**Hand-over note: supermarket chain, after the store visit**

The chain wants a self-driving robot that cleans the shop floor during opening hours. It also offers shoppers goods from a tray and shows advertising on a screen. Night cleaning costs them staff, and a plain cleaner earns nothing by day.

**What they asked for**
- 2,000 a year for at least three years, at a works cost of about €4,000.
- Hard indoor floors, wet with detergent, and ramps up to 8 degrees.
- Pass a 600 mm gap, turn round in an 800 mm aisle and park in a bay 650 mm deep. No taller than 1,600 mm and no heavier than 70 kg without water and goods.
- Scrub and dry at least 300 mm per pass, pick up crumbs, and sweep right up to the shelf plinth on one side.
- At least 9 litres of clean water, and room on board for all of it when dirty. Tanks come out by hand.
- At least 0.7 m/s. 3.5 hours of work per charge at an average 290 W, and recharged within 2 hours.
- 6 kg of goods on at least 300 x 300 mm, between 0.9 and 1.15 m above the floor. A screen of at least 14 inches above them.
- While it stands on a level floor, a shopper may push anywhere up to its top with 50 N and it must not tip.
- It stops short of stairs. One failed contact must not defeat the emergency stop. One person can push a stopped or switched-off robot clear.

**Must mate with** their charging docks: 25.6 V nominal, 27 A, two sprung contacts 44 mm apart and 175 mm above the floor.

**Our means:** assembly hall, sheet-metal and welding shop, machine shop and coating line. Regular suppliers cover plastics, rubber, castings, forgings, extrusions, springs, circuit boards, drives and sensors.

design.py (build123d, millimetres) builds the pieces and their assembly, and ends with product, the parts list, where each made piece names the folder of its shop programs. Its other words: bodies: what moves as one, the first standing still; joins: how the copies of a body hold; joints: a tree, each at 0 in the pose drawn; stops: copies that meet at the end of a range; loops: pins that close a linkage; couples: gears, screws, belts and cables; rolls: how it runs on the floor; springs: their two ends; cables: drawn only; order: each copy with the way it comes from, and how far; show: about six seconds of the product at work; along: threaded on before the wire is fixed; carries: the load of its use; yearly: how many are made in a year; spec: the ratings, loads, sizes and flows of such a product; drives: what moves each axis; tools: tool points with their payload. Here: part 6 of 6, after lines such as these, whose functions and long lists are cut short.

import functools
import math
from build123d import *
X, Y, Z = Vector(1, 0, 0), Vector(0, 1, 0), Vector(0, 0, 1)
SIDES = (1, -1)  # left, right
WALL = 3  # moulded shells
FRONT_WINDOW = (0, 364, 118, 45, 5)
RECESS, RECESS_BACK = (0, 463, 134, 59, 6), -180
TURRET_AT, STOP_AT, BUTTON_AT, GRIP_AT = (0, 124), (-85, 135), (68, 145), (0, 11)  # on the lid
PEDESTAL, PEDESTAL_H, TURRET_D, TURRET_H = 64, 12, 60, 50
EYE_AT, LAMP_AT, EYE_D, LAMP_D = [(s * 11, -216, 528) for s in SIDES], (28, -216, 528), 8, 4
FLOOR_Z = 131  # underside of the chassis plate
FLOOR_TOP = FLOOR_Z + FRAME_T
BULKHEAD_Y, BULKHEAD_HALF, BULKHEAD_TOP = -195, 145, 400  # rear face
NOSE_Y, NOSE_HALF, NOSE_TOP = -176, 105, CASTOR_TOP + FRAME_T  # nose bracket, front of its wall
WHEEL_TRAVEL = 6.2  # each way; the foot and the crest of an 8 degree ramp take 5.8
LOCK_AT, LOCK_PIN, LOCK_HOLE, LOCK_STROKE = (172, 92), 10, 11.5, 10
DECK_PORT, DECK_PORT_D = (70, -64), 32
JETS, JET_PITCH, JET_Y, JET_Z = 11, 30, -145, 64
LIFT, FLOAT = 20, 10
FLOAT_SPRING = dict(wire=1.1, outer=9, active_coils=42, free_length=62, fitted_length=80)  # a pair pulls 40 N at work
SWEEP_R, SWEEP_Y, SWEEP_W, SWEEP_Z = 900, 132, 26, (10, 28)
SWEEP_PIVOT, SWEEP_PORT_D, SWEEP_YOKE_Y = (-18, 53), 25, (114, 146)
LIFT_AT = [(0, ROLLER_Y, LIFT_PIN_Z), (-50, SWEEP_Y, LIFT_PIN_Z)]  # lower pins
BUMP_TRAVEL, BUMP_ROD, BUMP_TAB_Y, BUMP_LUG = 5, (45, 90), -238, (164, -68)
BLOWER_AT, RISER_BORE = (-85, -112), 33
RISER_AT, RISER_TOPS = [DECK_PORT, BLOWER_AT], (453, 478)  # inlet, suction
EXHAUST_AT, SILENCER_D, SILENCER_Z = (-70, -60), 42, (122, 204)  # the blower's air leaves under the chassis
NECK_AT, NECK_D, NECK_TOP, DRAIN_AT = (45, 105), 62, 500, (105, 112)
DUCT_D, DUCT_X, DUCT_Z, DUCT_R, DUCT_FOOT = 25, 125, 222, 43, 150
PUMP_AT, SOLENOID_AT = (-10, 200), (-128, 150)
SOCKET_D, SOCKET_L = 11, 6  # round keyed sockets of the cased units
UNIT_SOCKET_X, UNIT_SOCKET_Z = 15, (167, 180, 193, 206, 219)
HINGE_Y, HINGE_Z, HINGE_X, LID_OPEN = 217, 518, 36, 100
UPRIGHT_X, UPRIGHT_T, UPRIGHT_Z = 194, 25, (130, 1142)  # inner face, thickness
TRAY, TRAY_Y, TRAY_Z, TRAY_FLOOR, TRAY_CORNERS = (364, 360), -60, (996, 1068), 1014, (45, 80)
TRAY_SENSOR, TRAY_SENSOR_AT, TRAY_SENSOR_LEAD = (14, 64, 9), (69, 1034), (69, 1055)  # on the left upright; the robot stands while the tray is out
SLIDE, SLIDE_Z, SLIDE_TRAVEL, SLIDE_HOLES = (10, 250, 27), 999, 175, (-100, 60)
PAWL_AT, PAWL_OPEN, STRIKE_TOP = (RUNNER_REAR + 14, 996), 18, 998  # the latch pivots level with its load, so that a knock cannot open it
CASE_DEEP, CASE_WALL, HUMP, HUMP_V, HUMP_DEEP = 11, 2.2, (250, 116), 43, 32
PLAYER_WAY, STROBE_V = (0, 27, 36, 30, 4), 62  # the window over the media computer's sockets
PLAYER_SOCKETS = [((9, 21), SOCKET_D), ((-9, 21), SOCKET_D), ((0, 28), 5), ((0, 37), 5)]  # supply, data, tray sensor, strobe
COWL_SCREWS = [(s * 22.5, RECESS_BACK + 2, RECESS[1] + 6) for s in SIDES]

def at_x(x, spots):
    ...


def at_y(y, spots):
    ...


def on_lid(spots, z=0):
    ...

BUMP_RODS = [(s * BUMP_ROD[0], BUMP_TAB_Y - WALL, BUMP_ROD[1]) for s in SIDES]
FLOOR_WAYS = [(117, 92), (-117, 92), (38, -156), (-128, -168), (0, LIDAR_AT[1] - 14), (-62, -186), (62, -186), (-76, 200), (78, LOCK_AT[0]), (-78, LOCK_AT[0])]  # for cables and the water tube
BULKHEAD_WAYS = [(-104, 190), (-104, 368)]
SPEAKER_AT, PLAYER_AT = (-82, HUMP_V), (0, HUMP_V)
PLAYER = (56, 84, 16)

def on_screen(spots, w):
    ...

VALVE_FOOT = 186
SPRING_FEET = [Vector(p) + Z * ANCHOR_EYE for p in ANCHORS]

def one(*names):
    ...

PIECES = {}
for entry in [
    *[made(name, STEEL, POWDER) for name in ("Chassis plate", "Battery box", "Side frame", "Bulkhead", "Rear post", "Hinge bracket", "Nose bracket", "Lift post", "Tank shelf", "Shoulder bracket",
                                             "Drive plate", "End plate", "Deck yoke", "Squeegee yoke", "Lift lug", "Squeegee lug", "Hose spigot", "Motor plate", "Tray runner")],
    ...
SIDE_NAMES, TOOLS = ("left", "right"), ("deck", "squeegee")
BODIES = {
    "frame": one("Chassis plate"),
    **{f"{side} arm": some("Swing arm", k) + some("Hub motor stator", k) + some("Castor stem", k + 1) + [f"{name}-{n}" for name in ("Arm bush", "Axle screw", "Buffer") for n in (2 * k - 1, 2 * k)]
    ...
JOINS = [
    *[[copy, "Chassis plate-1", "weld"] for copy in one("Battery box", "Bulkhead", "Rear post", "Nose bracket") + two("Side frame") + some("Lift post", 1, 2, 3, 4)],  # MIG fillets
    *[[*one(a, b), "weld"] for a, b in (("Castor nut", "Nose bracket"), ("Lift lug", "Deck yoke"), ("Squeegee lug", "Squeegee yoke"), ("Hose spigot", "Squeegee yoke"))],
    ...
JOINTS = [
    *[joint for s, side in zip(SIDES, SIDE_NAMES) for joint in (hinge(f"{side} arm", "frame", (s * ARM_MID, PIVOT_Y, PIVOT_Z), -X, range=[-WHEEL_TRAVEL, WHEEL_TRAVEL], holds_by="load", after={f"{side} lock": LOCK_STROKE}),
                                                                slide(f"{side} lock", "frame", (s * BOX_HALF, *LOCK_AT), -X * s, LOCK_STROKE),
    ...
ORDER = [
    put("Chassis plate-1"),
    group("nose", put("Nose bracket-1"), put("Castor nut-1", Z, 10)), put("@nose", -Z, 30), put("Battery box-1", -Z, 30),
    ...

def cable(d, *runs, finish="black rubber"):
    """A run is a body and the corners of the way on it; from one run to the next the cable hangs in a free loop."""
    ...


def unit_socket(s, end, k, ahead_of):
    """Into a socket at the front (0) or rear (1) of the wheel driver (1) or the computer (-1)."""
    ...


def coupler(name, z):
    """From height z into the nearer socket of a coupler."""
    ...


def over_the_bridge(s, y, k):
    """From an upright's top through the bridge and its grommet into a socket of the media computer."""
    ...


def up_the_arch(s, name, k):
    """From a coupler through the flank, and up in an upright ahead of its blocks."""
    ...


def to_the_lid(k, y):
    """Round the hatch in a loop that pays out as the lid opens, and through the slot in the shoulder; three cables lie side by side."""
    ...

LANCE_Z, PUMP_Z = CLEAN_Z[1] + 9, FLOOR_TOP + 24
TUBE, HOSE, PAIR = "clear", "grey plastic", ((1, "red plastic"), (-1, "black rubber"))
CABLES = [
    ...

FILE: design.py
    cable(3, ("frame", (-45, BULKHEAD_Y - 15, FRONT_WINDOW[1]), *at_y(BULKHEAD_Y - 15, BULKHEAD_WAYS[1:]), *at_y(-172, BULKHEAD_WAYS[1:]), (-142, -146, 330), (-156, -118, 270), (-156, -118, UNIT_SOCKET_Z[1]), *unit_socket(-1, 0, 1, 40))),
    cable(3, ("frame", (0, RECESS_BACK, COWL_SCREWS[0][2]), (0, -168, COWL_SCREWS[0][2]), (0, -168, 420), (-120, -168, 410), (-156, -130, 330), (-161, -104, 270), (-161, -104, UNIT_SOCKET_Z[2]), *unit_socket(-1, 0, 2, 30))),
    *[cable(d, ("frame", *unit_socket(-1, 1, k, out)[::-1], *coupler(name, UNIT_SOCKET_Z[k]))) for name, d, k, out in (("arch data", 5, 4, 4), ("turret", 4, 3, 21), ("colour camera", 3, 2, 41))],
    cable(5, ("frame", *up_the_arch(-1, "arch data", 1))),
    cable(2, ("frame", *at_x(UPRIGHT_X, [TRAY_SENSOR_LEAD]), *at_x(UPRIGHT_X + 8, [TRAY_SENSOR_LEAD]), *over_the_bridge(1, 67, 2))),
    cable(4, ("frame", *coupler("turret", 330)[::-1], *to_the_lid(1, 118)), ("lid", (-58, 160, 521), (0, 160, 521), (0, TURRET_AT[1] + 1, 526), *on_lid([TURRET_AT], PEDESTAL_H))),
    cable(3, ("frame", *coupler("colour camera", 330)[::-1], *to_the_lid(2, 142)), ("lid", (-66, 164, 517), (-64, 110, 519), (-75, 60, 522), (-75, -188, 522), (0, -188, 526), (0, EYE_AT[0][1] + 15, 526))),
    *[cable(1.5, ("frame", *on_screen([(-PLAYER[0] / 2, 12 + s), (SPEAKER_AT[0] + s, 12 + s), (SPEAKER_AT[0] + s, SPEAKER_AT[1] - 13)], -15)), finish=colour) for s, colour in PAIR],
    cable(1, ("frame", *on_screen([PLAYER_AT], PLAYER[2] + CASE_WALL - HUMP_DEEP), *on_screen([PLAYER_AT], -5.8))),
    cable(1, ("frame", *on_screen([(20, HUMP_V + PLAYER[1] / 2), (20, 89)], -18), *on_screen([(20, 94), (20, 103.5)], -7.4))),
    cable(2, ("frame", *[point for w in (SOCKET_L + CASE_WALL - HUMP_DEEP, -44) for point in on_screen([PLAYER_SOCKETS[3][0]], w)], *on_screen([(0, STROBE_V - 18)], -44))),
    # Suction hoses: wire-wound PU stretch hose, whose folds close and open as the tools lift and float. The squeegee's is 60 long closed, 120 open, and works between 70 and 100
    cable(DECK_PORT_D + 4, ("deck", (*DECK_PORT, 84), (*DECK_PORT, 102)), ("frame", (*DECK_PORT, VALVE_FOOT), (*DECK_PORT, DUCT_Z - 21)), finish=HOSE),
    cable(SWEEP_PORT_D + 4, ("squeegee", (0, SWEEP_Y, 42), (0, SWEEP_Y, 60)), ("frame", (0, SWEEP_Y, DUCT_FOOT), (0, SWEEP_Y, DUCT_FOOT + 20)), finish=HOSE),
    cable(6, ("frame", (DRAIN_AT[0] + 18, DRAIN_AT[1], LANCE_Z), (152, DRAIN_AT[1], LANCE_Z), (158, 150, 420), (158, 150, PUMP_Z), (PUMP_AT[0] + 90, PUMP_AT[1], PUMP_Z), (PUMP_AT[0] + 52, PUMP_AT[1], PUMP_Z)), finish=TUBE),
    cable(6, ("frame", (PUMP_AT[0] + 26, PUMP_AT[1], FLOOR_TOP + 52), (PUMP_AT[0] + 26, PUMP_AT[1] - 4, 240), (SOLENOID_AT[0], 196, 240), (SOLENOID_AT[0], 196, FLOOR_TOP + 14), (SOLENOID_AT[0], SOLENOID_AT[1] + 22, FLOOR_TOP + 14)), finish=TUBE),
    cable(6, ("frame", (SOLENOID_AT[0], SOLENOID_AT[1] - 22, FLOOR_TOP + 14), (SOLENOID_AT[0], 116, 149), (-104, 102, 147), (-104, -33, 146), (FLOOR_WAYS[2][0], -33, 146), (*FLOOR_WAYS[2], 154), (*FLOOR_WAYS[2], FLOOR_Z)),
          ("deck", (FLOOR_WAYS[2][0], JET_Y, JET_Z + 22), (FLOOR_WAYS[2][0], JET_Y, JET_Z + 18)), finish=TUBE),
]

product = {
    "name": "Shop floor-cleaning robot with display arch",
    "yearly": 2000,
    "pieces": PIECES,
    "bodies": BODIES,
    "joins": JOINS,
    "joints": JOINTS,
    "stops": [{"joint": f"{side} arm", "at": s * WHEEL_TRAVEL, "between": [f"Buffer-{2 * k + n}", "Chassis plate-1"]} for k, side in enumerate(SIDE_NAMES) for n, s in enumerate(SIDES, 1)]
    + [{"joint": f"{tool} float.slide", "at": at, "between": [f"Upper lift pin-{k}", f"Lift post-{2 * k}"]} for k, tool in enumerate(TOOLS, 1) for at in (0, 2 * FLOAT)]
    + [{"joint": f"{side} lock", "at": at, "between": [f"Arm lock pin-{k}", f"Arm lock-{k}"]} for k, side in enumerate(SIDE_NAMES, 1) for at in (0, LOCK_STROKE)]
    + [{"joint": "tank bail", "at": at, "between": one("Tank bail", "Tank lid")} for at in (0, 180)]
    + [{"joint": "tray latch", "at": at, "between": one("Tray latch pawl", "Tray latch body")} for at in (0, PAWL_OPEN)]
    + [{"joint": "bumper", "at": 0, "between": one("Bumper", "Bumper rod")}, {"joint": "bumper", "at": BUMP_TRAVEL, "between": one("Bumper", "Nose bracket")},
       {"joint": "lid", "at": LID_OPEN, "between": one("Hinge moving leaf", "Hinge fixed leaf")}, {"joint": "lid", "at": 0, "between": one("Lid", "Shoulder")},
       *[{"joint": "tray", "at": at, "between": one("Slide moving rail", "Slide fixed rail")} for at in (0, SLIDE_TRAVEL)]],
    "loops": [{"between": [f"{tool} lift", tool], "at": list(pin), "axis": list(X)} for tool, pin in zip(TOOLS, LIFT_AT)],
    "couples": [{"follows": "roller motor", "drive": "roller", "between": one("Motor pulley", "Roller pulley"), "belt": "Belt-1"}],
    "springs": [*[{"copy": f"Float spring-{k + 1}", "from": ["frame", list(foot)], "to": [f"{TOOLS[k // 2]} float", list(foot + Z * FLOAT_SPRING["fitted_length"])]} for k, foot in enumerate(SPRING_FEET)],
                *[{"copy": f"Bumper spring-{k}", "from": ["bumper", [x, BUMP_TAB_Y, z]], "to": ["frame", [x, NOSE_Y, z]]} for k, (x, y, z) in enumerate(BUMP_RODS, 1)]],
    "rolls": {"along": list(-Y), "wheels": [[f"{side} wheel", f"Tyre-{k}"] for k, side in enumerate(SIDE_NAMES, 1)] + [[f"castor wheel {k}", f"Castor wheel-{k}"] for k in (1, 2, 3)]},
    # The lifts have no brake of their own: their screws lock themselves
    "drives": [*[{"joint": f"{side} wheel", "by": [f"Hub motor stator-{k}", f"Hub motor rotor-{k}"], "rated": 5, "peak": 12, "speed": 655, "brake": True} for k, side in enumerate(SIDE_NAMES, 1)],
               *[{"joint": f"{tool} lift", "by": [f"Lift actuator-{k}", f"Lift actuator rod-{k}"], "rated": 200, "peak": 300, "speed": 10, "brake": True} for k, tool in enumerate(TOOLS, 1)],
               *[{"joint": f"{side} lock", "by": [f"Arm lock-{k}", f"Arm lock pin-{k}"], "rated": 5, "peak": 10, "speed": 200, "brake": False} for k, side in enumerate(SIDE_NAMES, 1)],
               {"joint": "roller", "by": one("Roller motor", "Roller motor shaft"), "rated": 0.9, "peak": 1.8, "speed": 6000, "brake": False},
               {"joint": "side brush", "by": one("Brush motor", "Brush motor shaft"), "rated": 0.35, "peak": 0.9, "speed": 600, "brake": False}],
    "tools": [{"on": "Tray-1", "at": [0, TRAY_Y, TRAY_FLOOR + WALL], "payload_kg": 6}],
    "carries": [{"on": ["Tray-1"], "newtons": 60}],
    "cables": CABLES,
    "order": ORDER,
    "show": [{"move": {"deck lift": LIFT, "deck float.slide": 0, "squeegee lift": LIFT, "squeegee float.slide": 0, "left lock": LOCK_STROKE, "right lock": LOCK_STROKE}, "seconds": 0.7},
             {"move": {"deck lift": 0, "deck float.slide": 0, "squeegee lift": 0, "squeegee float.slide": 0, "roll": 100}, "seconds": 0.7},
             {"move": {"deck lift": -FLOAT, "deck float.slide": FLOAT, "squeegee lift": -FLOAT, "squeegee float.slide": FLOAT}, "seconds": 0.4},
             {"move": {"roll": 700, "roller": 2160, "side brush": 900}, "seconds": 2.2, "steady": True},
             {"move": {"left lock": 0, "right lock": 0, "tray latch": PAWL_OPEN}, "seconds": 0.2}, {"move": {"tray": SLIDE_TRAVEL}, "seconds": 0.7}, {"move": {"tray": 0, "lid": LID_OPEN}, "seconds": 0.8},
             {"move": {"tray latch": 0, "tank bail": 90}, "seconds": 0.3}, {"move": {"tank bail": 0}, "seconds": 0.3}, {"move": {"lid": 0}, "seconds": 0.6}],
    "spec": {"size": [440, 540, 1420], "grams": 63000, "volts": 25.6, "watts": 290, "run_hours": 3.5,
             "flows": [{"of": "air", "bar": 0.1, "in": [0, SWEEP_Y, DUCT_FOOT + 5], "out": [*DECK_PORT, RISER_TOPS[0] - 5], "bore": 16},
                       {"of": "air", "bar": 0.1, "in": [*BLOWER_AT, RISER_TOPS[1] - 5], "out": [*EXHAUST_AT, SILENCER_Z[0] + 5], "bore": 16}]},
}
